Subject: Robotic lawn mower with its own garage

Hello,

Our customers want their lawns mown without walking behind a machine or burying a boundary wire. Please design a robotic lawn mower that finds its own way, and a small garage to keep sun and rain off it while it charges. We expect to sell 100,000 sets a year.

The mower should cut at least 170 mm wide. The owner sets the height without tools, from 25 to 50 mm, and the cut must stay level. A root above the set height should lift the cutter, not jam it. We need 0.5 m/s, slopes of 45 per cent without running away when stopped there, and room to turn round in a dead end 1 m wide. One charge must last 2 hours at an average draw of 60 W, on a 21.6 V supply. It lives outdoors and gets hosed down: IP56.

It backs up to our existing dock. This has two contacts 34 mm apart, 176 mm above the lawn, giving 28 V and 2 A, with an infrared beacon between them.

The mower may be 600 mm long, 460 wide and 320 high, and weigh 12 kg. People will carry it with one hand. The blades must stand still within 2 s when someone stops, lifts or carries it, and it must pass IEC 60335-2-107.

The garage may be 850 mm long, 800 wide and 500 high. The mower must get in when it arrives 40 mm off line. Pegged down, the garage should bear 2 kg of wet leaves anywhere on top.

We are a plastics moulder. We can't paint plastic parts, and we assemble by hand at benches, so nothing should need adjusting on the line.

Kind regards

# The design

## What the lawn asks

- **Slope:** 12 kg weighs 118 N. On 45 per cent that is 48 N downhill plus 11 N rolling drag (a tenth of the load), so 59 N. On wheels of 96 mm radius, each of two drives needs 59 / 2 × 0.096 = 2.8 N m.
- **Knocks:** one wheel may briefly carry all 118 N.
- **Energy:** 60 W × 2 h = 120 Wh.

## Turning in a dead end and cutting level

| Choice | Option | Result |
|---|---|---|
| Drive | **Two driven rear wheels, two casters** | Turns about its axle in about 0.64 m |
| | Steered front axle, same 280 mm wheelbase, 45° lock | U-turn takes about 1.07 m: too wide |
| | Four driven wheels | Two more drives with wheels add about 3.5 kg and save 0.4 kg of casters: 13.9 kg, too heavy |
| Cutter | **Two parallel links, 90 mm long** | Disc stays level |
| | One 90 mm arm | ±12.5 mm of height tilts a 170 mm cut by 24 mm |
| | Raise the whole body | Drives and casters must all move |

## Wheels outside a narrow tail

A 30 W motor at 3,200 rpm gives 0.09 N m. Through 56:1 at 73 per cent that is just over 3.6 N m at 57 rpm, or 0.57 m/s; the peak is 6 N m.

Shorted motors alone would let the mower creep down 45 per cent at an estimated 6 cm/s. So each motor has a spring-applied brake of 0.1 N m at its inner end, which takes 5 W to hold open. Through 56:1 it holds 5.6 N m, against 48 / 2 × 0.096 = 2.3 N m. It is 20 mm long, and the wheels stand that much further out to make room for it.

The tyre's middle stands 24 mm outside the outer 6901 bearing, and the two bearings are 24 mm apart. The outer one therefore carries twice the wheel load, 236 N, against a static rating of about 1.4 kN. At the tub, 118 N on a 107 mm lever pulls about 144 N on each of two screws.

The casters trail by 18 mm. Their 8 mm stems also slide, so a lifted wheel drops 8 mm and takes a magnet away from its sensor.

## A deck that gives way

The links hang the motor cup from a bracket in the tub. A knob turns a cam with nine level lands, 5 mm of height apart. The lands are level, so the deck's weight can't turn the knob. The lower link only rests on the cam, so the deck can rise off it.

The motor turns the disc directly: 88 W at 2,800 rpm is 0.3 N m. Five blades swing on a 70 mm radius and cut a 190 mm circle. Each weighs 2.5 g, and about 17 N holds it out; a stone folds it back. The guard's wall clears the blades by about 5 mm. In front it opens to nine skids, 6 mm lower than the blades, which meet obstacles first.

A bellows seals the moving cup to the tub. Over 40 mm it pumps π × 53² × 40 = 0.35 litres, so the lid has a high-flow vent.

## Finding the way, and stopping

Stereo cameras look ahead. The satellite antenna lies under the tail, with only plastic above it. The bumper moves 5 mm, which senses a touch but can't absorb a collision, so the cameras must slow the mower first.

The stop button clears a latch for all three motors. Lift, tilt and grip sensors clear another for the cutter. Neither needs the controller, and an open stop or lift lead counts as a stop. A motor that is switched off is shorted, which brakes it. The stop button's latch also cuts the current that holds the drives' brakes open.

## Pieces and processes

At 100,000 a year, moulds and dies pay for themselves. Colour is moulded in.

| Pieces | Material | Process and its demands |
|---|---|---|
| Shell, spine, bumper, strips, bezels, stop button, wheel trims, roof | ASA | Moulded; drafted, even walls |
| Tub, wheels, garage legs and feet | PP-GF30 | Moulded; three slides form the tub's drive pads and tail |
| Skirt, guard | PP | Moulded |
| Cup, links, bracket, disc, knob, hatch, forks, caster wheels | PA6-GF30 | Moulded; side pins form the pivots |
| Lid, stem caps | PC-ABS | Moulded |
| Lenses, camera cover, windows | PC | Moulded |
| Cam | Acetal | Moulded |
| Tyres, knob cap | TPE | Moulded, tyres onto their wheels |
| Keys, lid seal; bellows | Silicone; EPDM | Pressed |
| Axle housings, hubs, camera base | A380 | Die-cast; both bearing seats bored in one chucking |
| Axles, knob shaft | Stainless 303 | Turned, flats milled |
| Stems, pins; caster bushes; contacts | Stainless 304; bronze; brass | Cold-formed |
| Blades | Stainless 420 | Stamped, hardened, ground |
| Tie, heat sink | 6063-T6 | Extruded, sawn |
| Springs | Stainless 304 | Coiled |
| Gaskets, pads | Foam, silicone | Die-cut |
| Boards | FR4 | Etched and populated |

Motors, brakes, gearboxes, battery, cameras, vision computer, antenna, bearings, shaft seals, O-rings, connectors and screws are bought.

## Keeping the hose out

Tub and lid close on a 4 mm silicone cord in a 3 mm groove, a squeeze of 25 per cent, with 14 screws. No lead passes through the lid: five sealed M8 sockets serve what lies above it. Keypad and lamp boards sit outside the tub, so their backs are potted.

Motor leads run along the tub. The cutter's lead has a loop that follows the deck.

## A garage open in front

Two legs stand beside the mower's tail and carry the roof forward, so no post stands at the entrance. The roof reaches about 257 mm beyond the feet, so it needs pegs, which aren't in the model yet; each foot has two 15 mm holes for them. Leaves weighing 2 kg at the front edge pull 20 × 451 / 82 / 2 = 55 N on each rear roof screw.

## Assembly and service

Deck and bracket go into the tub as one unit, then drives, casters and main board. Lid, skirt and shell follow, then knob, camera module and wheels. Guard, disc, battery and hatch come last. Lead loops let lid and shell be held clear while they are plugged in.

A blade comes off with one screw, a wheel with three under its cap, and the battery through a hatch with four.

## Check against the brief

| Target | Verdict |
|---|---|
| 170 mm cut | Met: 190 mm |
| 25 to 50 mm, level, no tools | Met: 20 to 60 mm. By estimate the deck takes about 10 s to sink one step, since the bellows draws air through the vent |
| Root lifts the cutter | Not met yet: the four outer skids have blunt toes, ramped for only 13 mm. A taller root can jam there, so they must grow longer and the casters make room. The rest is to be tested |
| 0.5 m/s | Met: 0.57 m/s |
| Climb 45 per cent | Torque met, 3.6 against 2.8 N m; grip to be tested |
| No running away | Torque met: each brake holds 5.6 against 2.3 N m; grip to be tested |
| 1 m dead end | Met: about 0.64 m |
| 2 h at 60 W, 21.6 V | Met when new: 21.6 × 6.1 = 132 Wh. A tenth of ageing uses up the margin; the pack then needs larger cells, unless you tell us that 2 h counts only when new |
| IP56 | To be tested; the lid's tail has the longest gap between screws, and its bow there has to be worked out |
| Dock | Contacts and receiver match in place, and 28 V exceeds the full pack's 6 × 4.2 = 25.2 V. Docking is to be tested, since the safety key and the battery hatch stand 13 and 11 mm further out than the contacts. If they would strike the dock, whose drawing we still need, the contacts must be longer |
| 600 × 460 × 320 mm | Met: about 530 × 427 × 277 |
| 12 kg | Met: 10.8 kg |
| One-hand carrying | To be tested: the grip is 133 mm from the blades' circle, but it lies under the tail, so the mower hangs nose down. If people can't manage that, it needs a handle nearer its balance point |
| Blades still in 2 s | To be tested; estimate 1.3 s. Missed if only the tail is lifted, and not by its grip: the casters stay loaded, and the tilt sensor must allow 24° of slope, which is 280 × sin 24° = 114 mm at the axle. Before release, the drive wheels need lift sensors too, and sealed mounts that let a lifted wheel drop, since the drives are now screwed fast to the tub |
| IEC 60335-2-107 | Not met yet: it too wants the blades to stop on lifting, so the missing lift sensors come first. The rest is to be tested |
| No boundary wire | To be tested; the RTK receiver needs correction data, whose source isn't in the model yet |
| Garage 850 × 800 × 500 mm | Met: about 700 × 711 × 445 |
| Sun and rain | Met from above: the roof reaches about 90 mm past the parked nose |
| 40 mm off line | Met: about 48 mm between wheel and leg on each side of a centred mower |
| 2 kg of leaves | To be tested |
| No painted plastic, no adjusting | Met: only metal is painted, and no piece needs adjusting in assembly |

The model still lacks the drive wheels' lift sensors and sealed mounts, whose travel, springs and seals have to be worked out.

Two more weak spots remain. The plastic cup can't shed the cutter's heat at 88 W for long, so a thermistor slows the mower from 80 °C and rests the cutter at 100 °C. How often it rests has to be worked out; too often would call for a metal cup. With all motors at their ratings and both brakes held open, the pack gives 9.7 A, or 209 W, and lasts only 38 minutes, so the average draw on real lawns must be measured before release.

design.py (build123d, millimetres) builds the pieces and their assembly, and ends with product, the parts list, where each made piece names the folder of its shop programs. Its other words: bodies: what moves as one, the first standing still; joins: how the copies of a body hold; joints: a tree, each at 0 in the pose drawn; stops: copies that meet at the end of a range; loops: pins that close a linkage; couples: gears, screws, belts and cables; followers: pushed along until they touch; rolls: how it runs on the floor; springs: their two ends; cables: drawn only; order: each copy with the way it comes from, and how far; show: about six seconds of the product at work; along: threaded on before the wire is fixed; slings: cloth or cord fast to two bodies; yearly: how many are made in a year; spec: the ratings, loads, sizes and flows of such a product; drives: what moves each axis; tools: tool points with their payload. Part 1 of 4:

FILE: design.py
"""Robotic lawn mower with two driven wheels and one floating disc, parked under its garage.

x runs from nose to tail and z is up. The mower has a datum of its own, which PARKED places in the garage.
"""
import functools
import math

from build123d import *


# ---------------------------------------------------------------- general
GROUND = -10  # the lawn, from the mower's datum
PARKED = Location((-17, -15, -GROUND))
WALL = 3
SKIN = 2.8
HEAVY_WALL = 3.5  # tub and roof
DRAFT = math.tan(math.radians(1))
SLIGHT = math.tan(math.radians(0.6))  # draft of ribs, bosses and bores
SHUT_OFF = math.tan(math.radians(4))  # lean of the edges along which the halves of a mould shut on each other
SEAT_L = 7.5  # the straight part of a moulded bore
SEAM = 0.3
HEAVY_R, CORNER_R, THIN_R, ROOT_R = HEAVY_WALL / 2, WALL / 2, 1.2, 0.8  # inside corners of heavy, plain and thin walls, and the roots of ribs and bosses
# thread-forming screws: thread, pilot, clearance hole, boss
SMALL, MEDIUM, LARGE = (2.9, 2.3, 3.2, 6), (3.5, 2.8, 3.9, 7), (4.2, 3.3, 4.6, 8.5)
BOARD_T = 1.6
MAGNET_D, MAGNET_H = 6, 3
RESIN_T = 3.4  # poured on the back of the boards that lie outside the tub

# ---------------------------------------------------------------- shell
# x, top, crease y z, crown of the wing, shoulder y z, rim y z
SHELL_ROWS = [
    (-390, 100, 66, 99, 0, 74, 93, 80, 88),
    (-386, 128, 75, 126, 0, 86, 110, 95, 96),
    (-373, 147, 77, 144, 1, 112, 116, 124, 101),
    (-350, 168, 78, 163, 3, 144, 122, 156, 104),
    (-318, 187, 78, 181, 6, 168, 127, 177, 107),
    (-275, 204, 78, 198, 8, 181, 134, 189, 112),
    (-230, 216, 77, 210, 10, 188, 141, 196, 118),
    (-190, 225, 76, 218, 11, 190, 147, 201, 124),
    (-158, 230, 75, 224, 10, 178, 156, 206, 128),
    (-130, 234, 74, 228, 6, 134, 190, 194, 132),
    (-100, 236, 72, 230, 3, 97, 213, 156, 136),
    (-68, 237, 68, 232, 1, 79, 222, 106, 142),
    (-30, 235, 62, 230, 0, 71, 223, 96, 148),
    (20, 228, 55, 224, 0, 63, 218, 87, 156),
    (80, 219, 50, 215, 0, 57, 210, 74, 164),
    (145, 208, 46, 205, 0, 53, 200, 63, 168)]
RIM = [(-420, 113), (-300, 113), (-177, 131), (-172, 135), (-60, 151), (27, 168), (36, 186), (110, 198), (116, 191), (160, 191)]
BROW = [(92, 105), (74, 127)]  # the rim is raised across the nose: y, z
TAIL = [(137, 185), (131, 203), (118, 215)]
SPINE = [(-345, 55, 18), (-150, 58, 400), (-7, 55, 22)]
SPINE_EARS = [(-328, 48, 164), (-180, 52.5, 208), (-100, 52.5, 219), (-18, 46, 218)]  # x, y, seat
LAMP = [(-306, 115, 0.8), (-240, 114, 300), (-160, 118, 0.8), (-178, 149, 12), (-240, 145, 300), (-298, 140, 12)]
LAMP_PANE = [(-290, 119.5, 2), (-240, 118.5, 300), (-177, 122, 3), (-187, 141, 6), (-240, 138, 300), (-286, 134, 6)]
LAMP_EARS = [(-298, 120.5, 156), (-168.5, 123.5, 184)]
LAMP_BOARD_AT, LAMP_BOARD_PITCH, LAMP_BOARD_Z = (-228, 129), 40, 167
SHELL_POSTS = [(-352, 22), (-205, 168), (-150, 166)]
POST_Z = 134
TAIL_SCREW, TAIL_EAR = (-26, 82), (156, 165)  # where the tail is screwed to the tub: the ear's underside and top

# ---------------------------------------------------------------- skirt and bumper
SKIRT_PLAN = [(-386, 0), (-386, 45), (-386, 78), (-375, 108), (-355, 146), (-324, 174), (-280, 188), (-230, 196), (-185, 201),
              (-150, 203), (-128, 193), (-112, 168), (-90, 136), (-60, 96), (-40, 70)]
SKIRT_LEVELS = [(30, 20), (48, 10), (72, 3.6), (100, 1), (150, -1.5)]  # z, inset
SKIRT_HEM = [(-420, 56), (-372, 54), (-340, 46), (-290, 42), (-235, 36), (-40, 36)]
SKIRT_END = -78
BUMPER_END = [(-420, 72.2, 0), (-301, 70.8, 24), (-298, 110, 0)]
BUMPER_TOP = [(-420, 110.3), (-290, 111.7)]
BUMPER_ARCH = [(94, 60), (91, 72), (73, 99)]
BUMPER_PROUD, BUMPER_CHAMFER, BUMPER_TRAVEL = 2.5, 2, 5
GUIDE_Y, GUIDE_Z, GUIDE_D, GUIDE_WALLS = 46, 111, 8.5, (-366, -350)
BUMP_SENSOR, BUMP_MAGNET, BUMP_MAGNET_Z = (-310.5, 64.5), (8, 10), 105.6  # at half stroke each magnet lies right under its sensor
COMB_Z, COMB_BACK, COMB_PITCH, COMB_FINS = 83, -362, 19, 9
SHELF_Z = COMB_Z + WALL
TEETH = [(-355, 100, 46), (-341, 127, 42)]  # x, y, tip
SKIRT_FEET = [(-308, 20, SHELF_Z), (-178, 117, 98)]  # where the skirt is screwed to the tub
STRIP_AT, STRIP_YAW, STRIP_RISE, STRIP_L, STRIP_H = (-238, 193.5, 112.5), 8.5, 8.5, 96, 11
STRIP_BED, STRIP_BED_DEPTH = [(-293, 118, 0), (-286, 97.5, 4), (-190, 111.8, 4), (-180, 135, 0)], 0.8  # the recess that it lies in: x, z

# ---------------------------------------------------------------- spine, stop button, knob, camera
CONSOLE = [(-241, 48, 1), (-122, 46, 20), (-80, 20, 8)]
CONSOLE_Z, CONSOLE_SLOPE = 250, 0.03
RAIN_POCKET = [(-234, 24, 2), (-200, 18, 3)]
RAIN_Z, RAIN_AT = 236, (-222, 4.5)
RAIN_STEP, RAIN_NOTCH = [(-213, 14, 1.5), (-200.3, 13, 1.5)], (-200, 27)
RAIN_DRAIN = (-227, 15, 4)  # x, y, diameter
STATUS = [(-192, 22, 2), (-140, 15, 2)]
GATE_NOTCH = (8, 0.5)  # in the recess of each pane, for the stub of its gate: width and depth
STOP_X, STOP_Z, STOP_TRAVEL, STOP_FLOOR = -112, 253, 5, 230.5
STOP_PLAN = [(-21, 12, 3), (0, 29.5, 4), (19, 14, 3)]
STOP_POST_Y, STOP_MAGNET_X, STOP_DRAINS = 17, 12, [(-8.7, 15.3, 7), (8.7, 15.3, 7), (0, 24.7, 4)]
KNOB_X, KNOB_D, KNOB_Z, KNOB_H, KNOB_RIBS = -51, 42, 247, 20, 24
KNOB_CAP, TICK = (22, 1.2), (4, 0.8, 0.4)
KEYS = [(-54, 35), (-25, 33)]
KEY_D, KEY_H, KEY_FOOT = 10, 10.5, (16, 1.2)
KEYPAD_Z = 222.4
KEYPAD_PLAN = [(-228, 9.5, 3), (-201, 9.5, 3), (-194, 26, 3), (-143, 26, 3), (-131, 9.2, 3), (-94, 9.2, 3), (-81, 38, 3), (-60, 46, 3), (-33, 46, 3), (-27, 42.3, 3), (-15, 42.3, 3)]
KEYPAD_SCREWS, KEYPAD_LEAD_X, KEYPAD_LEAD_D = [(-150, 21), (-74, 34), (-39.5, 41)], -207, 4.5
MODULE = [(-313, 42, 2), (-305, 48, 2), (-238, 48, 3)]
MODULE_Z, MODULE_TOP, MODULE_SLOPE = 188, 234, 0.13
MODULE_FOOT = [(-333, 15, 2), (-344, 22, 2), (-344, 42, 3), (-330, 50, 4), (-310, 50, 1)]
FOOT_SCREW, REAR_SCREW, COVER_SCREW = (-328, 31.5), (-248.5, 32.5), (-293, 39)
WINDOW_W, WINDOW_Z = 78, (199, 231)
PORT_X, PORT_D = -275, 40  # fingers reach the camera's plug through it

HULL = [(-324, 92, 18), (-298, 126, 18), (-170, 126, 30), (-72, 73, 40), (30, 68, 60), (124, 58, 12)]
FLANGE_Z, FLANGE_SLOPE, DECK_Z, DECK_SLOPE = 167, 0.135, 186, 0.125
FLOOR_Z, SUMP_Z, SUMP_X, HULL_LEAN = 112, 46, -40, 5
LID_SCREWS = [(-334, 36), (-319, 115), (-215, 136), (-118, 109), (-50, 82), (56, 75.3), (108, 69.8)]
SEAL_D, SEAL_INSET = 4, -2
TOWER = [(-204, 45, 14), (-90, 47, 200), (2, 42, 12)]
TOWER_Z = 214.5
VENT_AT = (-300, 40)
ANTENNA_X, ANTENNA_Z, ANTENNA_PITCH = 52, 202, 56
MAIN_BOARD, MAIN_AT, MAIN_SCREWS = (104, 156), (-262, 0, 121), (46, 72)
# where the mouths of the main board's sockets lie
SOCKETS = {"left drive": (-210, -57), "battery": (-210, -33), "cutter": (-210, 25.5), "right drive": (-210, 57), "charge": (-232, 78), "key": (-243, 78), "beacon": (-253.5, 78),
           "antenna": (-232, -78), "grip": (-244, -78), "vision": (-268.5, 20), "keypad": (-268.5, -19),
           "left lamp": (-247, -67), "right lamp": (-247, 67), "left lift": (-280, -67), "right lift": (-280, 67)}
# the sealed sockets in the lid: x, y, and the side that the plug's lead leaves to
PORTS = {"keypad": (-220, 2, 1), "vision": (-288, 0, -1), "antenna": (15, 0, 1), "left lamp": (-247, -88, 1), "right lamp": (-247, 88, -1)}
PORT_THREAD, PORT_FLAT, PORT_NOSE, PORT_TAIL, PLUG_THREAD, PLUG_ELBOW, PORT_NUT = 12, 5.25, 9, 9, 8, (20, 11), (14, 3)
BRIDGE_X, BRIDGE_PITCH, BRIDGE = -251, 38, (11, 15.9, 3.5)
SINK, SINK_BASE, SINK_FINS, SPACER_H, PAD_T = (26, 108, 20), 6, 5, 5, 2
FLOOR_RIBS, FLOOR_RIB_Z = [((-298, 64), (-41, 64)), ((-306, 104), (-138, 104)), ((-195, 64), (-195, 120)), ((-152, 64), (-152, 110)), ((-115, 64), (-115, 90)),
                           ((-308, 20), (-280, 20))], 95
CROSS_RIBS = [(-280, 104), (-252, 120), (-226, 120), (-67, 64)]  # x, half length
BATTERY, BATTERY_AT = (82, 60, 76), (87.8, 0, 110)
HATCH_X, HATCH_SCREWS = 130, (39, 34)
CONTACT_X, CONTACT_Y, CONTACT_Z, CONTACT_L, CONTACT_GROOVE = 126, 17, 166, 18, (7.8, 1.12)
TAIL_PORTS_Z, KEY_Y = 167, 35  # the docking receiver lies between the contacts, the safety key beside them
GRIP, GRIP_DEPTH = (76, 102, 84), 22  # the carrying grip, a recess in the sump: from, to, width
GRIP_SENSOR_AT, GRIP_SENSOR_PITCH = (111, 0, 56), 74
FLANK_RIBS, FLANK_RIB_Z = [(56, 61, 74), (116, 54, 63)], 108  # they frame the rating plate: x, the wall's y, the rib's y at its top
DRIVE_RIBS, DRIVE_RIB_H, DRIVE_RIB_Y = (4, 16, 28), (24, 54), 73  # over each axle

# ---------------------------------------------------------------- drives; sizes along the axle count from the centre line
TYRE_R, TREAD_R, RIM_R, LUGS = 96, 88.5, 81, 16
AXLE_X, AXLE_Z = 18, GROUND + TYRE_R
WHEEL_Y, WHEEL_IN, WHEEL_FACE = 191, -28, 20
PAD_Y, PILOT_D, FLANGE_PCD = 80, 47, 62
GEAR_D, MOTOR_Y, GEAR_Y, GEAR_FACE, GEAR_PCD, GEAR_RATIO = 42, 12, 86, 130, 37, 56
BRAKE_L = 20  # the motor's inner end is its brake
AXLE_D, BEARING_D, BEARING_W, BEARINGS_Y, COLLAR_D, HUB_Y = 12, 24, 6, (136, 160), 15, 177  # 6901
HUB_PCD, CAP_R, TRIM_R, TRIM_PEG_R = 34, 35, 79, 68

CASTER_AT, TRAIL, CASTER_R, CASTER_W, CASTER_DROP = (-280, 104), 18, 35, 36, 8
CASTER_Z = GROUND + CASTER_R
STEM_D, CROWN_Z, BUSH_Z, STEM_TOP, LIFT_BOARD_Z, LIFT_PITCH = 8, 64, (78.5, 119), 133, 138.5, 32
TUBE_D, STEM_CAP_Z = 17.4, 136.8
CASTER_BEARING, CASTER_SHIM = (6, 13, 5), (6.1, 8, 1)  # 686

# ---------------------------------------------------------------- cutter, drawn at a height of 40
DISC_X, CUT_Z, DISC_R, BLADES, BLADE_R = -152, GROUND + 40, 78, 5, 70
BLADE = (35, 18, 0.6)
BLADE_EYE, BLADE_INSERT = 10.5, (5.6, 6.4)  # hole and length of its heat-set insert
DISC_HUB_Z, DISC_PCD, CUP_Z, CUP_R, CUTTER_D, CUTTER_PCD, GUARD_PCD, GUARD_R, HOLE_R = CUT_Z + 10, 24, CUT_Z + 24, 38.5, 52, 38, 63, 103, 49
LINK_L, PIVOT_X, PIVOTS_Z, PIN_D, LINK_W, LUG_W = 90, -14, (144, 168), 5, 60, 26
LINK_BUSH = (7, 11, 11, 1)  # outside, length, flange, its thickness
CUT_RANGE, FLOAT, KNOB_TURN, CAM_R, NOSE_DROP, CAM_Z = 40, 15, 288, 22, 4.4, 122
BRACKET_Z, BRACKET_SCREWS, BRACKET_TOWER_X = 118, [(-84, 37), (-50, 37)], 3
DETENT_R, DETENT_BALL, DETENTS = 19.5, 5, 9
SHAFT_D, SHAFT_FLAT, SHAFT_Z, KNOB_HUB, CAM_HUB = 8, 3, (116, 258), 8, 17
SHAFT_TAP = (3, 8)

# ---------------------------------------------------------------- garage
# x, valley, ridge y z, shoulder y z, rim y z
ROOF_ROWS = [
    (-506, 406, 116, 406, 126, 402, 132, 394),
    (-497, 422, 122, 423, 136, 413, 146, 398),
    (-470, 434, 124, 437, 168, 419, 190, 394),
    (-435, 439, 123, 446, 214, 420, 242, 390),
    (-390, 436, 121, 447, 252, 419, 277, 385),
    (-330, 430, 118, 443, 263, 416, 280, 376),
    (-240, 419, 114, 435, 265, 406, 281, 362),
    (-100, 402, 108, 420, 265, 391, 281, 342),
    (40, 386, 102, 404, 265, 375, 281, 322),
    (205, 366, 97, 386, 265, 356, 281, 302)]
ROOF_RIM = [(-520, 422), (-400, 406), (-145, 360), (87, 322), (124, 350), (220, 352)]
ROOF_PLAN = [(-530, 300, 1), (108, 300, 1), (200, 116, 10), (196, 90, 6), (150, 68, 10)]
ROOF_RIBS = (-380, -270, -160, -50, 70)
LEG_Y, LEG_LEAN = 240, 0.097
LEG_EDGE = [(-124, 15, 0.5), (44, 15, 0.5), (78, 321, 30), (50, 369, 12), (-107, 386, 12), (-130, 352, 4), (-56, 291, 60)]
LEG_SIDE = [(-122, 15, 0.5), (22, 15, 0.5), (70, 321, 30), (46, 368, 12), (-105, 385, 12), (-127, 352, 4), (-54, 292, 60)]
LEG_FACE = [(-102, 15, 0.5), (-7, 15, 0.5), (40, 313, 30), (30, 350, 8), (-72, 362, 8), (-82, 345, 4), (-44, 297, 40)]
LEG_SLOT = [(-66, 66, 5), (-20, 64, 5), (20, 274, 5), (-26, 278, 5)]
LEG_SHELF, ROOF_SCREWS, ROOF_SCREW_Y = 354, (-46, 36), 256
TIE_AT, TIE_D, TIE_WALL = (0, 332), 20, 2
FOOT_X, FOOT_Y, FOOT_H, ANCHOR_PITCH, ANCHOR_D = -54, 315, 15, 237, 15
FOOT_PLAN = [(-186, 41, 12), (-182, 8, 40), (-152, -39.5, 32), (152, -39.5, 32), (182, 8, 40), (186, 41, 12)]
FOOT_SCREWS, FOOT_SPIGOT = 44, (7.6, 2.5)


# ---------------------------------------------------------------- shapes that the pieces are built from
def flange(x, up=0):
    return FLANGE_Z + FLANGE_SLOPE * x + up


def deck(x, up=0):
    return DECK_Z + DECK_SLOPE * x + up


def console_top(x, up=0):
    return CONSOLE_Z + CONSOLE_SLOPE * x + up


def module_top(x, up=0):
    return MODULE_TOP + MODULE_SLOPE * (x - MODULE[0][0]) + up


def above(level, up):
    """A sloping level, raised by up."""
    return lambda x, y: level(x, up)


def pairs(places):
    """Each place and its mirror image across the centre line."""
    return [(p[0], side * p[1], *p[2:]) for p in places for side in (-1, 1)]


def whole(half):
    """An outline from its half, which runs from nose to tail."""
    return [(p[0], -p[1], *p[2:]) for p in half] + [p for p in half[::-1] if p[1]]


def circle_of(count, pitch_d, start=0):
    return [(pitch_d / 2 * math.cos(a), pitch_d / 2 * math.sin(a)) for a in (math.radians(start + 360 * k / count) for k in range(count))]


def oblong(length, width, r, x=0, y=0):
    return [(x + a * length / 2, y + b * width / 2, r) for a, b in ((-1, -1), (1, -1), (1, 1), (-1, 1))]


def corners_of(plan, inset):
    """The corners of a plan moved inward: point, way in, way out, turn, radius."""
    points = [Vector(p[0], p[1]) for p in plan]
    hand = math.copysign(1, sum(a.cross(b).Z for a, b in zip(points, points[1:] + points[:1])))
    for k, p in enumerate(points):
        a, b = (p - points[k - 1]).normalized(), (points[(k + 1) % len(points)] - p).normalized()
        turn = math.atan2(a.cross(b).Z, a.dot(b))
        radius = plan[k][2] if len(plan[k]) > 2 else 0
        yield (p + Vector(0, 0, hand).cross(a + b) * (inset / (1 + a.dot(b))), a, b, turn,
               radius and max(radius - inset * hand * math.copysign(1, turn), 0.4))


def outline(plan, z, inset=0):
    """A plan of (x, y, corner radius) as a wire at height z, which may be a function of x and y."""
    lift = lambda p: Vector(p.X, p.Y, z(p.X, p.Y) if callable(z) else z)
    bends = []
    for p, a, b, turn, r in corners_of(plan, inset):
        back = r * math.tan(abs(turn) / 2)
        bends.append([lift(p - a * back), lift(p + (b - a).normalized() * (r / math.cos(turn / 2) - r)), lift(p + b * back)] if r else [lift(p)])
    edges = []
    for bend, following in zip(bends, bends[1:] + bends[:1]):
        edges += [Edge.make_three_point_arc(*bend)] if len(bend) > 1 else []
        edges.append(Edge.make_line(bend[-1], following[0]))
    return Wire(edges)


def taper(plan, *levels):
    """A drafted body through levels of (z, inset)."""
    return Solid.make_loft([outline(plan, z, inset) for z, inset in levels], ruled=True)


def prism(plan, z0, z1, inset=0):
    return Solid.extrude(Face(outline(plan, z0, inset)), (0, 0, z1 - z0))


def across(points, y0=-400, y1=400):
    """A side view (x, z) drawn out across the product."""
    return Solid.extrude(Face(Wire.make_polygon([(x, y0, z) for x, z in points])), (0, y1 - y0, 0))


def side_view(plan, y0, y1, inset=0):
    """A side view of (x, z, corner radius), drawn out across the product."""
    return prism(plan, -y0, -y1, inset).moved(Plane.XZ.location)


def along(half, x0, x1):
    """Half a front view (y, z), mirrored and drawn out along the product."""
    return Solid.extrude(Face(Wire.make_polygon([(x0, y, z) for y, z in half] + [(x0, -y, z) for y, z in half[::-1]])), (x1 - x0, 0, 0))


def over(line, up=0, top=600):
    """All that lies above a line in the side view."""
    return across([(x, z + up) for x, z in line] + [(line[-1][0], top), (line[0][0], top)])


def section_of(profile):
    """A half section (r, z) to revolve about z."""
    return Face(Wire.make_polygon([(r, 0, z) for r, z in profile]))


def rounded_section(profile):
    """A half section whose corners may have a radius: (r, z, radius)."""
    return Face(outline(profile, 0).moved(Plane.XZ.location))


def turned(profile):
    return Solid.revolve(section_of(profile), 360, Axis.Z)


def post(x, y, root, tip, d, draft=SLIGHT):
    """A boss or core pin, d across at its tip, that widens toward its root."""
    wide = d / 2 + abs(tip - root) * draft
    return turned([(0, root), (wide, root), (d / 2, tip), (0, tip)]).moved(Location((x, y, 0)))


def pin(x, y, z0, z1, d):
    return Solid.make_cylinder(d / 2, abs(z1 - z0), Plane((x, y, min(z0, z1))))


def pilot(x, y, mouth, floor, screw):
    """A drafted hole for a thread-forming screw."""
    return post(x, y, mouth, floor, screw[1] + 0.15 - 2 * SLIGHT * abs(floor - mouth))


def seat(x, y, top, mouth, d):
    """A bore that is straight under its top and opens toward its mouth below."""
    return turned([(0, top), (d / 2, top), (d / 2, top - SEAT_L), (d / 2 + (top - SEAT_L - mouth) * DRAFT, mouth), (0, mouth)]).moved(Location((x, y, 0)))


def rib(a, b, root, tip, t, draft=SLIGHT):
    """A drafted rib from a to b, t thick at its tip."""
    a, b = Vector(*a), Vector(*b)
    side = Vector(0, 0, t / 2).cross((b - a).normalized())
    return taper([(p.X, p.Y) for p in (a - side, b - side, b + side, a + side)], (root, -abs(tip - root) * draft), (tip, 0))


def flatted(d, flat, z0, z1):
    """A round with one flat, which lies at x = flat."""
    return one(pin(0, 0, z0, z1, d) - Solid.make_box(d, 2 * d, abs(z1 - z0) + 2, Plane((flat, -d, min(z0, z1) - 1))))


def d_bore(d, flat, floor, mouth):
    """A moulded bore with one flat: straight from its floor, then opening toward its mouth."""
    def rim(z, by):
        r, x = d / 2 + by, flat + by
        y = math.sqrt(r * r - x * x)
        return Wire([Edge.make_three_point_arc((x, y, z), (-r, 0, z), (x, -y, z)), Edge.make_line((x, -y, z), (x, y, z))])

    knee = floor + math.copysign(SEAT_L, mouth - floor)
    return [flatted(d, flat, floor, knee), Solid.make_loft([rim(knee, 0), rim(mouth, abs(mouth - knee) * SLIGHT)], ruled=True)]


def groove(r0, r1, mouth, floor):
    """A drafted ring groove for an O-ring."""
    return turned([(r0, mouth), (r1, mouth), (r1 - 0.1, floor), (r0 + 0.1, floor)])


def dam(plan, board_top, root):
    """A wall that hangs round a board. The board lies against its ledge, and resin poured on the board's back seals the room above."""
    lip = board_top - BOARD_T - RESIN_T - 0.6
    lean = lambda z: (z - lip) * SLIGHT
    return one(taper(plan, (lip, -1.3), (root, -1.3 - lean(root))).cut(taper(plan, (lip, -0.3), (board_top, lean(board_top) - 0.3)),
                                                                         taper(plan, (board_top - 1, 0.3), (root + 1, 0.3 + lean(root)))))


def one(shape):
    return max(shape.solids(), key=lambda s: s.volume)


def edges_at(body, z):
    """A body's edges at height z, which may be a function of x and y."""
    return ShapeList(edge for edge in body.edges() if all(abs(p.Z - (z(p.X, p.Y) if callable(z) else z)) < 0.01 for p in edge.positions((0, 0.5, 1))))


def rounded(body, z, r=CORNER_R):
    """The body with its edges at height z rounded."""
    return body.fillet(r, edges_at(body, z))


def rim_of(faces):
    """The edges round a patch of faces."""
    edges = [edge for face in faces for edge in face.edges()]
    return [edge for edge in edges if edges.count(edge) == 1]


def roots_at(body, z):
    """The edges round all that stands on a body's faces at height z."""
    level = set(edges_at(body, z))
    return [edge for face in body.faces() if level >= set(face.edges()) for wire in face.inner_wires() for edge in wire.edges()]


def within(bodies, limit):
    return [s for body in bodies for s in (body & limit).solids()]


def blend(rows, count):
    """Rows at even steps along the cubic B-spline that the given rows steer."""
    rows = [[2 * a - b for a, b in zip(rows[0], rows[1])], *rows, [2 * a - b for a, b in zip(rows[-1], rows[-2])]]
    out = []
    for i in range(count):
        s = i * (len(rows) - 3) / (count - 1)
        k = min(int(s), len(rows) - 4)
        t = s - k
        weights = ((1 - t) ** 3 / 6, (3 * t ** 3 - 6 * t * t + 4) / 6, (-3 * t ** 3 + 3 * t * t + 3 * t + 1) / 6, t ** 3 / 6)
        out.append([sum(w * v for w, v in zip(weights, column)) for column in zip(*rows[k:k + 4])])
    return out


def steered(points):
    """A wire of the cubic B-spline that the points steer, closed by a straight line."""
    spans = len(points) - 3
    return Wire([Edge.make_bspline(points, [0] * 3 + list(range(spans + 1)) + [spans] * 3, 3), Edge.make_line(points[-1], points[0])])


def toward(p, q, by):
    return p + (q - p) * min(by / (q - p).length, 0.42)


def sculpted(halves, inset):
    """A smooth body through half sections, its surface moved inward by inset."""
    net = [[Vector(p.X, -p.Y, p.Z) for p in row[:0:-1]] + row for row in halves]
    unit = lambda a, b: (b - a).normalized() if (b - a).length else Vector()
    wires = []
    for i, row in enumerate(net):
        points = []
        for j, p in enumerate(row):
            sideways = unit(row[max(j - 1, 0)], p) + unit(p, row[min(j + 1, len(row) - 1)])
            lengthways = unit(net[i - 1][j], p) + unit(p, net[i + 1][j]) if 0 < i < len(net) - 1 else Vector(1, 0, 0)
            points.append(p - lengthways.cross(sideways).normalized() * inset)
        wires.append(steered(points))
    return Solid.make_loft(wires)


def shell_section(x, top, crease_y, crease_z, crown, shoulder_y, shoulder_z, rim_y, rim_z):
    crease, shoulder, rim = Vector(x, crease_y, crease_z), Vector(x, shoulder_y, shoulder_z), Vector(x, rim_y, rim_z)
    wing = shoulder - crease
    out = Vector(0, -wing.Z, wing.Y).normalized() * crown
    a, b = crease + wing * 0.33 + out, crease + wing * 0.7 + out
    hood = Vector(x, crease_y * 0.55, top - (top - crease_z) * 0.2)
    return [Vector(x, 0, top), hood, toward(crease, hood, 4), crease, toward(crease, a, 4), a, b,
            toward(shoulder, b, 9), shoulder, toward(shoulder, rim, 9), rim, rim + Vector(0, 2, -22)]


@functools.cache
def skin(inset=0, first=0, last=31):
    """The body that shell, spine and lamps are cut from."""
    return sculpted([shell_section(*row) for row in blend(SHELL_ROWS, 31)][first:last], inset)


def surface_at(body, x, y):
    """The point of a body's top over x and y, and the normal there."""
    return max(body.find_intersection_points(Axis((x, y, 0), (0, 0, 1))), key=lambda hit: hit[0].Z)


def skin_z(x, y):
    return surface_at(skin(), x, y)[0].Z


def hanging(x, y, tip, d, depth=SKIN / 2, draft=SLIGHT, body=skin):
    """A boss that hangs from a sculpted wall, and ends inside it."""
    point, normal = surface_at(body(), x, y)
    return one(post(x, y, point.Z + 15, tip, d, draft) - Solid.make_cylinder(40, 60, Plane(point - normal * depth, z_dir=normal)))


@functools.cache
def girth(inset=0):
    """The body that skirt and bumper are cut from."""
    plan = [(x, y) for x, y in SKIRT_PLAN[::-1]] + [(x, -y) for x, y in SKIRT_PLAN[1:]]
    return Solid.make_loft([steered([c[0] + Vector(0, 0, z) for c in corners_of(plan, by + inset)]) for z, by in SKIRT_LEVELS])


def roof_section(x, valley, ridge_y, ridge_z, shoulder_y, shoulder_z, rim_y, rim_z):
    centre, foot, ridge = Vector(x, 0, valley), Vector(x, ridge_y - 22, valley - 1), Vector(x, ridge_y, ridge_z)
    shoulder, rim = Vector(x, shoulder_y, shoulder_z), Vector(x, rim_y, rim_z)
    wing = (ridge + shoulder) / 2 + Vector(0, 0, (shoulder_y - ridge_y) / 50)
    return [centre, toward(foot, centre, 12), foot, toward(foot, ridge, 8), toward(ridge, foot, 8), ridge, toward(ridge, wing, 10), wing,
            toward(shoulder, wing, 12), shoulder, toward(shoulder, rim, 12), rim, rim + Vector(0, 1.5, -25)]


@functools.cache
def canopy(inset=0):
    return sculpted([roof_section(*row) for row in blend(ROOF_ROWS, 19)], inset)


# ---------------------------------------------------------------- shell, lamps, skirt, bumper
def brow(up=0):
    """The room under the raised middle of the shell's nose."""
    half = [(BROW[0][0], 60), *((y, z + up) for y, z in BROW)]
    section = lambda x, by: Wire.make_polygon([(x, side * (y + by), z + by) for side in (-1, 1) for y, z in half[::-side]])
    return Solid.make_loft([section(-430, -0.5), section(-360, 0.3)], ruled=True)


def tail(inset=0):
    return across([(-430, 60), (TAIL[0][0] + 8 - inset, 60), *((x - inset, z - inset * 0.4) for x, z in TAIL), (TAIL[-1][0] - inset - 40, 260), (-430, 260)])


def lamp_plan(plan, side):
    return [(x, side * y, r) for x, y, r in plan]


SPINE_EAR_D, LAMP_EAR_D = 17, 19  # a lamp's ears take in the pointed corners of its window


def shell_windows():
    """Each window of the shell with the ears that carry what sits in it: x, y, seat, diameter."""
    windows = [(whole(SPINE), pairs(SPINE_EARS), SPINE_EAR_D)] + [(lamp_plan(LAMP, side), lamp_plan(LAMP_EARS, side), LAMP_EAR_D) for side in (-1, 1)]
    return [(plan, [(*ear, d) for ear in ears]) for plan, ears, d in windows]


def window(plan, inset=0):
    return taper(plan, (152, inset + 0.45), (252, inset - 0.45))


def openings():
    """The windows, down to their ears."""
    return [one(window(plan).cut(*(pin(x, y, 140, z, d + 4) for x, y, z, d in ears))) for plan, ears in shell_windows()]


INLAY_GATES, RELIEF_LIP = [(-150, 58), (-242, -114.4), (-242, 114.4)], 0.6  # where spine and bezels are gated


def gate_reliefs(grow=0):
    """Pockets under the windows' edges, which take the stubs of the inlays' gates."""
    pocket = taper(oblong(9, 1.2, 0), (-5, -4.4 - grow), (grow - RELIEF_LIP, 0))
    return [pocket.moved(Plane(point, x_dir=(normal.Z, 0, -normal.X), z_dir=normal).location) for point, normal in (surface_at(skin(), x, y) for x, y in INLAY_GATES)]


def make_shell():
    ears = [ear for _, some in shell_windows() for ear in some]
    with BuildPart() as shell:
        add(one(one(skin() & tail()) & over(RIM)))
        add(one(skin(SKIN) & tail(WALL)), mode=Mode.SUBTRACT)
        # ears under the windows and bosses over the skirt's posts and the tub's ears
        add([hanging(x, y, z - WALL, d, draft=SHUT_OFF) for x, y, z, d in ears] + [hanging(x, y, POST_Z, LARGE[3] - 0.5) for x, y in pairs(SHELL_POSTS)])
        add([hanging(x, y, TAIL_EAR[1], MEDIUM[3]) for x, y in pairs([TAIL_SCREW])])
        add([*openings(), *gate_reliefs(), brow(), *(pilot(x, y, TAIL_EAR[1], TAIL_EAR[1] + 13, MEDIUM) for x, y in pairs([TAIL_SCREW]))], mode=Mode.SUBTRACT)
        add([pin(x, y, z - 5, z + 1, SMALL[2]) for x, y, z, _ in ears]
            + [post(x, y, POST_Z, skin_z(x, y) - 7, LARGE[1] - 0.2, DRAFT / 4) for x, y in pairs(SHELL_POSTS)], mode=Mode.SUBTRACT)
    return shell.part


def lamp_bezel(side):
    ears = lamp_plan(LAMP_EARS, side)
    with BuildPart() as bezel:
        add(one(skin() & window(lamp_plan(LAMP, side), SEAM)))
        add([skin(SKIN), prism(lamp_plan(LAMP_PANE, side), 140, 240)], mode=Mode.SUBTRACT)
        add([hanging(x, y, z, SMALL[3] - 0.6, draft=DRAFT) for x, y, z in ears])
        add([pilot(x, y, z, skin_z(x, y) - 3.5, SMALL) for x, y, z in ears], mode=Mode.SUBTRACT)
    return bezel.part


def lamp_screws(side):
    return [(LAMP_BOARD_AT[0] + way * LAMP_BOARD_PITCH / 2, side * LAMP_BOARD_AT[1]) for way in (-1, 1)]


def wing(inset):
    return skin(inset, 4, 18)


LENS_DEPTH = (SKIN + 0.08, SKIN + 2.3)
LAMP_BOARD, LAMP_LEAD_D = (LAMP_BOARD_PITCH + 13, 13, 2), 3
LAMP_LEAD_Z = LAMP_BOARD_Z - BOARD_T - LAMP_LEAD_D / 2


def lamp_lens(side):
    x, y, r = *LAMP_BOARD_AT, LAMP_LEAD_D / 2
    notch = side_view([(x - r - 0.3, 158, 0), (x + r + 0.3, 158, 0), (x + r + 0.1, LAMP_LEAD_Z + r, 1.2), (x - r - 0.1, LAMP_LEAD_Z + r, 1.2)], side * (y - 12), side * y)
    with BuildPart() as lens:
        add(one(wing(LENS_DEPTH[0]) & prism(lamp_plan(LAMP_PANE, side), 150, 230, -2.2)))
        # the wall round the board, with a notch for its lead
        add(one(wing(LENS_DEPTH[1]) - dam(oblong(*LAMP_BOARD, x, side * y), LAMP_BOARD_Z, 200)), mode=Mode.SUBTRACT)
        inside, round_it = lens.faces().filter_by(lambda face: -0.95 < face.normal_at().Z < -0.5).sort_by(SortBy.AREA)[-2:]
        fillet(inside.edges() + round_it.inner_wires()[0].edges(), ROOT_R)
        add(notch, mode=Mode.SUBTRACT)
        add([hanging(x, y, LAMP_BOARD_Z, SMALL[3] - 0.6, sum(LENS_DEPTH) / 2, DRAFT) for x, y in lamp_screws(side)])
        add([pilot(x, y, LAMP_BOARD_Z, skin_z(x, y) - 5.5, SMALL) for x, y in lamp_screws(side)], mode=Mode.SUBTRACT)
    return lens.part


def make_left_bezel():
    return lamp_bezel(-1)


def make_right_bezel():
    return lamp_bezel(1)


def make_left_lens():
    return lamp_lens(-1)


def make_right_lens():
    return lamp_lens(1)


def bumper_side(gap=0, travel=0):
    ends = [(x + (travel if x > -400 else 0), z - gap, r) for x, z, r in BUMPER_END]
    lean = 60 * SHUT_OFF if travel else 0  # the skirt's edge leans on up to its rim
    return side_view([*ends, (ends[-1][0] + lean, 170, 0), (ends[0][0], 170, 0)], -400, 400)


def bumper_room(gap=0, travel=0):
    """What the bumper takes out of the skirt."""
    return one(bumper_side(gap, travel) - along([(y - gap, z - gap) for y, z in BUMPER_ARCH], -430, -280))


def strip_place(side):
    x, y, z = STRIP_AT
    return Location((x, side * y, z)) * Rotation(0, -STRIP_RISE, 0) * Rotation(-90 * side, 0, 0)


STRIP_PEGS, STRIP_PEG_D = [(x, 0, x * math.tan(math.radians(STRIP_YAW))) for x in (-30, 30)], 4
STRIP_WALLS, STRIP_SLOPES = [(1.1, 3.35), (0.94, 3.16)], (0.204, 0.116)  # at each peg: how far behind the strip the skirt's wall begins and ends, and its slope


def skirt_posts():
    """Hollow posts: x, y, foot, top."""
    hem = SKIRT_HEM[-1][1]
    return [(x, y, COMB_Z if x < -300 else hem, POST_Z) for x, y in pairs(SHELL_POSTS)] + [(x, y, hem, z) for x, y, z in pairs(SKIRT_FEET[1:])]


def under_hem():
    """All that lies under the skirt's lower edge, which has two teeth at each front corner."""
    teeth = [rib((x - 15, y * 1.06), (x + 15, y * 0.94), 70, z, 6) for x, y, z in pairs(TEETH)]
    return one(over(SKIRT_HEM, top=0).cut(*teeth))


def arch(grow):
    """The recess under the nose that the comb's fins stand in."""
    levels = [(30, 84, 0.8), (58, 83, 0.4), (COMB_Z + grow, 68, 0)]
    return Solid.make_loft([outline(whole([(-420, y + grow), (COMB_BACK + grow + back, y + grow)]), z) for z, y, back in levels], ruled=True)


SHELF = [(-375, 64, 1), (-342, 64, 6), (-330, 30, 10), (-299, 30, 8)]


def under_shelf():
    """What the back of the comb's wall loses under the shelf, so that it draws downward."""
    section = lambda z: outline(whole([(x, SHELF[0][1] - 0.3 + (COMB_Z - z) * SHUT_OFF) for x in (COMB_BACK + WALL - (COMB_Z - z) * 0.013, COMB_BACK + 9)]), z)
    return Solid.make_loft([section(30), section(COMB_Z)], ruled=True)


def make_skirt():
    hem = SKIRT_HEM[-1][1]
    with BuildPart() as skirt:
        add(one(girth() & across([(-420, 32), (SKIRT_END + 4, 32), (SKIRT_END, 149), (-420, 149)])))
        add(girth(WALL), mode=Mode.SUBTRACT)
        # the comb's arch; behind it a shelf, and a floor strip on each side
        add(within([arch(WALL), prism(whole(SHELF), COMB_Z, SHELF_Z),
                    *(prism(lamp_plan([(-218, 215, 1), (-218, 140, 10), (-190, 105, 8), (-160, 108, 10), (-100, 125, 1), (-100, 215, 1)], side), hem, hem + WALL)
                      for side in (-1, 1))], girth(WALL / 2)))
        add([arch(0), under_shelf()], mode=Mode.SUBTRACT)
        fins = [rib((-400, y), (COMB_BACK + 1, y), COMB_Z + 1, 50, 2) for y in ((k - COMB_FINS // 2) * COMB_PITCH for k in range(COMB_FINS))]
        add(within([one(fin & arch(1)) for fin in fins], girth(0.4)))
        add([under_hem(), over(RIM, -0.6), bumper_room(1.2, BUMPER_TRAVEL), strip_bed(-1), strip_bed(1)], mode=Mode.SUBTRACT)
        # posts for tub and shell, and the walls that guide the bumper
        add([post(x, y, foot + 1, top, 15, DRAFT) for x, y, foot, top in skirt_posts()])
        add([post(x, y, foot, top - WALL, 10, DRAFT) for x, y, foot, top in skirt_posts()], mode=Mode.SUBTRACT)
        for side in (-1, 1):
            y = side * GUIDE_Y
            add([rib((x, y - 10), (x, y + 10), SHELF_Z - 1, GUIDE_Z + 8, 2.6) for x in GUIDE_WALLS])
            add([rib((GUIDE_WALLS[0], y + w), (GUIDE_WALLS[1], y + w), SHELF_Z - 1, GUIDE_Z + 7, 1.8) for w in (-8.5, 8.5)])
        holes = [pin(x, y, top - 5, top + 1, LARGE[2]) for x, y, _, top in skirt_posts()] + [pin(x, y, z - 5, z + 1, LARGE[2]) for x, y, z in pairs(SKIRT_FEET[:1])]
        add(holes + guide_bores() + strip_bores(-1) + strip_bores(1), mode=Mode.SUBTRACT)
    return skirt.part


def lengthwise(y, z):
    """Turns a feature's z to run along the mower, through y and z."""
    return Plane((0, y, z), x_dir=(0, 1, 0), z_dir=(1, 0, 0)).location


def guide_bores():
    return [pin(0, 0, GUIDE_WALLS[0] - 4, GUIDE_WALLS[1] + 4, GUIDE_D + 0.4).moved(lengthwise(side * GUIDE_Y, GUIDE_Z)) for side in (-1, 1)]


def strip_bed(side, grow=0):
    bed = taper(STRIP_BED, (-side * 175, 0.6 - grow), (-side * 210, -0.6 - grow)).moved(Plane.XZ.location)
    return one(bed - girth(STRIP_BED_DEPTH + grow))


def strip_bores(side):
    return [pin(x, y, z - 9, z + 20, STRIP_PEG_D).moved(strip_place(side)) for x, y, z in STRIP_PEGS]


def on_wall(k, face):
    """The skirt's outer (0) or inner (1) face at a peg; z points inward."""
    return Plane(Vector(STRIP_PEGS[k]) - Vector(0, 0, STRIP_WALLS[k][face]), z_dir=(STRIP_SLOPES[k], 0, -1)).location


def strip_with_pegs(reach):
    """Each peg has a shoulder that lies on the skirt, and stands out behind it by reach."""
    with BuildPart() as strip:
        add(taper(oblong(STRIP_L, STRIP_H, 4), (0, 0), (2.6, 0.5), (4, 1.8)), rotation=(0, -STRIP_YAW, 0))
        for k, (x, y, z) in enumerate(STRIP_PEGS):
            add([one(post(x, y, z + 1.2, z - 3, 6.6) - pin(0, 0, 0, 6, 20).moved(on_wall(k, 0))), post(x, y, z, z - STRIP_WALLS[k][1] - reach, STRIP_PEG_D - 0.3)])
    return strip.part


def make_side_strip():
    with BuildPart() as strip:
        add(strip_with_pegs(0.8))
        add([turned([(0, 0), (3.8, 0), (3.6, 0.8), (2.2, 1.8), (0, 1.8)]).moved(on_wall(k, 1)) for k in range(2)])  # heads, staked behind the skirt
    return strip.part


GUIDE_END, SPRING_SEAT = GUIDE_WALLS[1] + 1.4, -383.5


LIP_INSET = 9
BUMP_MAGNET_X = BUMP_SENSOR[0] + (BUMP_MAGNET[1] - BUMPER_TRAVEL) / 2  # its rear face


def bumper_lip(depth):
    return one(over(BUMPER_TOP, -depth) - brow(-1.5 - 1.2 * depth))


def bumper_band():
    """The bumper seen from the side and from the front."""
    return one(bumper_room() - one(over(BUMPER_TOP) - brow(-1.5)))


def bumper_inside():
    """The room behind the band, rounded under the lip."""
    room = one(girth(WALL - BUMPER_PROUD) - bumper_lip(2.5))
    back = max(room.faces().filter_by(GeomType.BSPLINE), key=lambda face: face.area)
    return room.fillet(THIN_R, [edge for edge in back.edges() if all(100 < p.Z < 130 and p.X < BUMPER_TOP[1][0] + 1 for p in edge.positions((0, 1)))])


def make_bumper():
    with BuildPart() as bumper:
        add(one(girth(-BUMPER_PROUD) & bumper_band()))
        front = max(bumper.faces().filter_by(GeomType.BSPLINE), key=lambda face: face.area)
        chamfer([edge for edge in front.edges() if min((edge @ 0).Z, (edge @ 1).Z) > BUMPER_TOP[0][1]], BUMPER_CHAMFER)
        # a lip along the top closes the gap under the shell
        add([bumper_inside(), girth(LIP_INSET)], mode=Mode.SUBTRACT)
        # guides and magnet posts
        for side in (-1, 1):
            guide, arm = lengthwise(side * GUIDE_Y, GUIDE_Z), lengthwise(side * BUMP_SENSOR[1], BUMP_MAGNET_Z)
            add([post(0, 0, -386.5, GUIDE_END, GUIDE_D - 0.6, 0.015).moved(guide), pin(0, 0, -386, SPRING_SEAT, 12.4).moved(guide), post(0, 0, -386, BUMP_MAGNET_X, 10.6).moved(arm)])
            add([post(0, 0, GUIDE_END, -382, LARGE[1] - 0.4).moved(guide), post(0, 0, BUMP_MAGNET_X, -383, 5.6).moved(arm),
                 post(0, 0, BUMP_MAGNET_X, BUMP_MAGNET_X - BUMP_MAGNET[1], BUMP_MAGNET[0] + 0.05).moved(arm)], mode=Mode.SUBTRACT)
    return bumper.part


# ---------------------------------------------------------------- spine, stop button, knob, keys, camera module
def stop_plan():
    return [(STOP_X + x, y, r) for x, y, r in whole(STOP_PLAN)]


INSERT_M3 = (4, 4)  # hole and length of a heat-set insert
FOOT_SEAT = 186.5
KEY_Z = KEYPAD_Z + BOARD_T
RING_Z, RAIN_PIN_D, SLEEVE_D = 238.2, 2.5, 13.6


def console_room():
    """The inside of the console, with its corners rounded."""
    knee, roof = above(console_top, -7), above(console_top, -SKIN)
    sections = [outline([(x, y, max(r, inset + 2)) for x, y, r in whole(CONSOLE)], z, inset) for z, inset in ((205, 2), (knee, 6), (roof, 11))]
    room = Solid.make_loft(sections, ruled=True)
    return room.fillet(CORNER_R, edges_at(room, knee) + edges_at(room, roof))

def make_spine():
    module, pocket, step, console = whole(MODULE), whole(RAIN_POCKET), whole(RAIN_STEP), whole(CONSOLE)
    notches, lip = [oblong(7, 5, 1, x, y) for x, y in pairs([RAIN_NOTCH])], KEYPAD_Z - RESIN_T - 0.6
    gate_notch = oblong(2 * GATE_NOTCH[1], GATE_NOTCH[0], 0, STATUS[0][0])
    turret = lambda by: turned([(0, 220), (17.6 - by, 220), (16.6 - by, KNOB_Z + 2 - by), (0, KNOB_Z + 2 - by)]).moved(Location((KNOB_X, 0, 0)))
    with BuildPart() as room:
        add(one(skin(SKIN) & prism(whole(SPINE), 150, 260, -4)))
        add([console_room(), rounded(turret(2.5), KNOB_Z - 0.5, THIN_R)])
        add([taper(module, (MODULE_Z - 2.6, -2.9), (250, -4.1)), taper(pocket, (RAIN_Z - 2.5, -0.5), (250, -5)),
             taper(stop_plan(), (STOP_FLOOR - 2.5, -2.4), (252, -2.8))], mode=Mode.SUBTRACT)
        # the keypad's wall, and a sleeve that leads the rain round the knob's shaft past the keypad
        add([dam(whole(KEYPAD_PLAN), KEY_Z, 255), post(KNOB_X, 0, 255, lip, SLEEVE_D - 0.2)], mode=Mode.SUBTRACT)
    with BuildPart() as spine:
        add(one(skin() & window(whole(SPINE), SEAM)))
        add([taper(console, (206, -0.8), (above(console_top, -5.5), 3.4), (above(console_top, 0), 9.6)), turret(0),
             turned([(21.9, 232.6), (26.3, 232.6), (25, RING_Z), (22.4, RING_Z)]).moved(Location((KNOB_X, 0, 0))),
             taper(module, (183, -2.6), (MODULE_Z, -2.5))])
        add(room.part, mode=Mode.SUBTRACT)
        add([taper(module, (MODULE_Z, -0.4), (250, -1.5)), taper(pocket, (RAIN_Z, 1.5), (250, -3)), taper(stop_plan(), (STOP_FLOOR, -0.3), (252, -0.6)),
             *(taper(recess, (above(console_top, -1.5), 0), (252, -0.1)) for recess in (whole(STATUS), gate_notch)), prism(whole(STATUS), 235, 252, 3),
             *(taper(notch, (above(console_top, -1.2), 0.3), (252, -0.3)) for notch in notches), taper(oblong(4, 1.2, 0, KNOB_X + 24), (RING_Z - 0.6, 0.3), (RING_Z + 0.1, 0))], mode=Mode.SUBTRACT)
        add(taper(step, (RAIN_Z - 1, 0), (RAIN_Z + 1.5, 0.8)))
        # bosses for the shell's ears, the keypad and the camera module
        add([hanging(x, y, z, SMALL[3]) for x, y, z in pairs(SPINE_EARS)])
        add([post(x, y, keypad_boss_top(x, y) + 1, KEYPAD_Z + BOARD_T, SMALL[3]) for x, y in pairs(KEYPAD_SCREWS)])
        add([post(x, y, 177.5, FOOT_SEAT, 7.6) for x, y in pairs([FOOT_SCREW])] + [post(x, y, MODULE_Z - 1, MODULE_Z - 9, 8) for x, y in pairs([REAR_SCREW])])
        add([post(x, y, RAIN_Z - 1, KEY_Z, 5.5) for x, y in pairs([RAIN_AT])])
        add([post(STOP_X, 0, STOP_FLOOR - 1, STOP_FLOOR + 2.5, 4.4), *(hanging(x, y, KEY_Z + KEY_FOOT[1] * 0.8, KEY_FOOT[0] + 1.2) for x, y in pairs(KEYS))])
        holes = [pilot(x, y, z, skin_z(x, y) - 1.8, SMALL) for x, y, z in pairs(SPINE_EARS)]
        holes += [pilot(x, y, KEY_Z, keypad_boss_top(x, y) + 0.8, SMALL) for x, y in pairs(KEYPAD_SCREWS)]
        holes += [pin(x, y, FOOT_SEAT - 7, FOOT_SEAT + 1, INSERT_M3[0]) for x, y in pairs([FOOT_SCREW])]
        holes += [pin(x, y, MODULE_Z - 7, MODULE_Z + 1, INSERT_M3[0]) for x, y in pairs([REAR_SCREW])]
        holes += [pin(x, y, MODULE_Z - 5, MODULE_Z + 1, 7) for x, y in pairs([COVER_SCREW])]
        holes += [post(x, y, KEY_Z, KEY_Z + 5.8, KEY_D + 3.6) for x, y in pairs(KEYS)]
        holes += [pin(x, y, KEY_Z, 245, KEY_D + 0.5) for x, y in pairs(KEYS)] + [pin(x, y, KEY_Z, RAIN_Z + 1, RAIN_PIN_D - 0.05) for x, y in pairs([RAIN_AT])]
        holes += [pin(x, y, RAIN_Z - 5, RAIN_Z + 1, d) for x, y, d in pairs([RAIN_DRAIN])]
        holes += [pin(STOP_X + x, y, STOP_FLOOR - 4, STOP_FLOOR + 1, d) for x, y, d in pairs([(0, STOP_POST_Y, SMALL[3] + 0.4), *STOP_DRAINS])]
        add(holes + [post(KNOB_X, 0, lip - 1, 255, SHAFT_D + 1.6), pin(PORT_X, 0, 180, 195, PORT_D)], mode=Mode.SUBTRACT)
    return spine.part


def keypad_boss_top(x, y):
    return (console_top(x) if x < STOP_X else skin_z(x, y)) - SKIN


def make_status_window():
    with BuildPart() as pane:
        extrude(Face(outline(whole(STATUS), 0, 0.2)), 1.4, dir=(0, 0, 1))
    return pane.part


STOP_POST_Z = STOP_FLOOR - 2.5


def make_stop_button():
    plan, hem, roof = whole(STOP_PLAN), STOP_FLOOR + STOP_TRAVEL, STOP_Z - 2.4
    guides, magnets = pairs([(0, STOP_POST_Y)]), [(side * STOP_MAGNET_X - 1, 0) for side in (-1, 1)]
    room = rounded(taper([(x, y, 4) for x, y, _ in plan], (hem, 2), (roof, 2.3)), roof, THIN_R)
    with BuildPart() as button:
        # two guide posts, two magnet sockets and the spring's peg hang from its roof
        add(prism(plan, roof, roof + 1, 1.5))
        add([post(x, y, STOP_Z - 1, STOP_POST_Z, SMALL[3] - 0.3, DRAFT) for x, y in guides] + [post(x, y, STOP_Z - 1, hem + 0.5, 8.7, DRAFT) for x, y in magnets])
        fillet(roots_at(button.part, roof), ROOT_R)
        add([one(taper(plan, (hem, 0), (STOP_Z - 2, 0.3), (STOP_Z, 2.2)) - room), post(0, 0, STOP_Z - 1, STOP_Z - 5, 4.4)])
        add([pilot(x, y, STOP_POST_Z, STOP_Z - 3, SMALL) for x, y in guides], mode=Mode.SUBTRACT)
        with Locations(magnets):
            add([pin(0, 0, STOP_FLOOR, hem + 0.5 + MAGNET_H, MAGNET_D + 0.1), rounded(post(0, 0, STOP_FLOOR, STOP_Z - 2.6, 4.4), STOP_Z - 2.6, ROOT_R)], mode=Mode.SUBTRACT)
    return button.part


KNOB_WELL, KNOB_WEB = 8, SHAFT_Z[1] - KNOB_Z + 2.5  # its screw sits in a well under the cap


def make_knob():
    r, (cap_d, cap_t), (length, width, depth) = KNOB_D / 2, KNOB_CAP, TICK
    with BuildPart() as knob:
        revolve(rounded_section([(0, KNOB_H - cap_t), (cap_d / 2, KNOB_H - cap_t), (cap_d / 2 + 0.1, KNOB_H), (r - 3.5, KNOB_H), (r - 1.2, KNOB_H - 2), (r - 0.8, 0), (r - 3, 0),
                                 (r - 3.5, KNOB_H - 2.5, CORNER_R), (cap_d / 2 + 2, KNOB_H - 2.5, CORNER_R), (cap_d / 2 + 1, KNOB_H - 3.5), (0, KNOB_H - 3.5)]), Axis.Z)
        with PolarLocations(r - 1.2, KNOB_RIBS):
            add(post(0, 0, 0, KNOB_H - 3, 1.8, DRAFT))
        with PolarLocations(r - 4.5 - length / 2, DETENTS, -KNOB_TURN / 2, KNOB_TURN, endpoint=True):
            add(taper(oblong(length, width, 0), (KNOB_H - depth, 0.1), (KNOB_H, 0)), mode=Mode.SUBTRACT)
        add(post(0, 0, KNOB_H - 2, SHAFT_Z[1] - KNOB_Z - KNOB_HUB, 13))  # hub
        fillet(roots_at(knob.part, KNOB_H - 3.5), CORNER_R)
        add([*d_bore(SHAFT_D + 0.1, SHAFT_FLAT + 0.05, SHAFT_Z[1] - KNOB_Z, 2), pin(0, 0, KNOB_WEB, KNOB_H, KNOB_WELL), pin(0, 0, 0, KNOB_H, 3.4)], mode=Mode.SUBTRACT)
    return knob.part


def make_knob_cap():
    """A soft plug that is pried out to reach the knob's screw."""
    (d, t), plug = KNOB_CAP, KNOB_WELL / 2 + 0.15
    with BuildPart() as cap:
        revolve(section_of([(0, t), (d / 2 - 0.5, t), (d / 2 - 0.15, t - 0.4), (d / 2 - 0.1, 0), (plug, 0), (plug - 0.05, -2.3), (plug - 0.5, -2.9), (plug - 1.2, -2.9), (plug - 1.3, 0), (0, 0)]), Axis.Z)
    return cap.part


def make_key():
    r, (foot_d, foot_t) = KEY_D / 2, KEY_FOOT
    with BuildPart() as key:
        revolve(section_of([(0, KEY_H), (r - 0.6, KEY_H), (r, KEY_H - 0.6), (r, 5.6), (r + 1.3, 5.2), (r + 1.7, foot_t), (foot_d / 2, foot_t), (foot_d / 2, 0),
                            (r + 0.6, 0), (r + 0.4, 4), (1.5, 4.4), (1.4, 2.25), (0, 2.25)]), Axis.Z)
    return key.part


RAIN_PIN_L, RAIN_THREAD_L, RAIN_PITCH = 16.4, 5, 0.45  # it reaches through the keypad board, where a nut draws it to its pad
RAIN_PIN = [(0, 1.5), (1.6, 1.5), (2.25, 1), (2.25, 0), (RAIN_PIN_D / 2, 0), (RAIN_PIN_D / 2, 0.3 - RAIN_PIN_L), (1, -RAIN_PIN_L), (0, -RAIN_PIN_L)]


def make_rain_pin():
    with BuildPart() as rain_pin:
        revolve(section_of(RAIN_PIN), Axis.Z)
    return rain_pin.part


BASE_TOP = MODULE_Z + 3
COVER_Z, COVER_POSTS = BASE_TOP + 1, [(*COVER_SCREW, 5.6), (*REAR_SCREW, 6.6)]  # the cover stands on four posts that reach through its gasket
FOOT_TOP = 190.5
CAMERA_X, CAMERA_SEAT, CAMERA_PITCH = -297, 204, 24
VISION_AT, VISION_PITCH, VISION_SOCKET_H, GROMMET_HOLE = (-266, 0, 203), (30, 44), 4.5, 12


def camera_seats():
    return pairs([(CAMERA_X, CAMERA_PITCH / 2, CAMERA_SEAT)]) + [(VISION_AT[0] + x, y, VISION_AT[2]) for x, y, _ in oblong(*VISION_PITCH, 0)]


def foot_under(x, up=0):
    """The hood under the camera's foot, as a plane."""
    return 181.4 + 0.53 * (x - FOOT_SCREW[0]) + up


def make_camera_base():
    foot, top = whole(MODULE_FOOT), lambda x, up=0: 193 + 0.22 * (x - FOOT_SCREW[0]) + up
    with BuildPart() as base:
        add(taper(foot, (165, -0.6), (above(top, -3), 0.6), (above(top, 0), 3)))
        add(taper(whole([*MODULE_FOOT[:-1], (-314, 50, 1)]), (164, 1.4), (above(top, -2.6), 3.2)), mode=Mode.SUBTRACT)
        add(over([(-350, foot_under(-350)), (-315.5, MODULE_Z), (-290, MODULE_Z)]), mode=Mode.INTERSECT)
        add(taper(whole(MODULE), (BASE_TOP, -0.3), (215, -1)), mode=Mode.SUBTRACT)
        add(taper(whole(MODULE), (MODULE_Z, 0), (BASE_TOP, 0.06)))
        add(taper(oblong(14, 30, 1, -321.8), (above(top, -2), -1), (lambda x, y: 198.5 + 0.45 * (x + 317), 1.5)))
        add([post(x, y, 193, FOOT_SEAT, 10.5, 0.04) for x, y in pairs([FOOT_SCREW])])
        add([post(x, y, 200, FOOT_TOP, 6.6, 0.04) for x, y in pairs([FOOT_SCREW])], mode=Mode.SUBTRACT)
        # seats of cameras and vision computer, the grommet's hole and the groove for the port's O-ring
        seats = camera_seats()
        add([post(x, y, BASE_TOP - 1, z, 6, 0.035) for x, y, z in seats])
        add([post(x, y, z, z - 10, SMALL[1] + 0.1, 0.012) for x, y, z in seats], mode=Mode.SUBTRACT)
        holes = [pin(x, y, 180, 196, 3.4) for x, y in pairs([FOOT_SCREW, REAR_SCREW, COVER_SCREW])] + [post(VISION_AT[0], 0, 196, 187, GROMMET_HOLE, DRAFT)]
        add(holes + [groove(22.05, 24.95, MODULE_Z, MODULE_Z + 1.5).moved(Location((PORT_X, 0, 0)))], mode=Mode.SUBTRACT)
    return base.part


REAR_SEAT = 238.5


COVER_BAND, COVER_RISE, COVER_CELLS = (-297, -247), 0.233, 8  # the grille in each flank, and its slope


def cover_grooves(side):
    """A flank's crease, the cells of its grille, the slot behind them and the dimple ahead."""
    (x0, x1), y0, y1 = COVER_BAND, side * 46.6, side * 52
    band = lambda a, b, z, h, lean=0: across([(x, z + up + COVER_RISE * (x - x0)) for x, up in ((a, 0), (b, 0), (b + lean, h), (a + lean, h))], y0, y1)
    pitch = (x1 - x0 - 1) / COVER_CELLS
    cells = [band(x0 + k * pitch, x0 + (k + 1) * pitch - 1.4, 200.5, 7, 2.4) for k in range(COVER_CELLS)]
    return [band(x0 - 6, x1, 210.4, 5), *cells, side_view(oblong(2.2, 15, 1, x1 + 3.6, 218), y0, y1), pin(0, 0, y0, y1, 3).moved(sideways(x0 - 4.5, 198))]


def window_opening(inset, x0, x1):
    return prism(oblong(WINDOW_W, WINDOW_Z[1] - WINDOW_Z[0], 2), x0, x1, inset).moved(lengthwise(0, sum(WINDOW_Z) / 2))


WINDOW_X = MODULE[0][0] + 1.9


def window_notch(x0):
    return prism(oblong(GATE_NOTCH[0], 2 * GATE_NOTCH[1], 0), x0, WINDOW_X).moved(lengthwise(0, WINDOW_Z[0]))
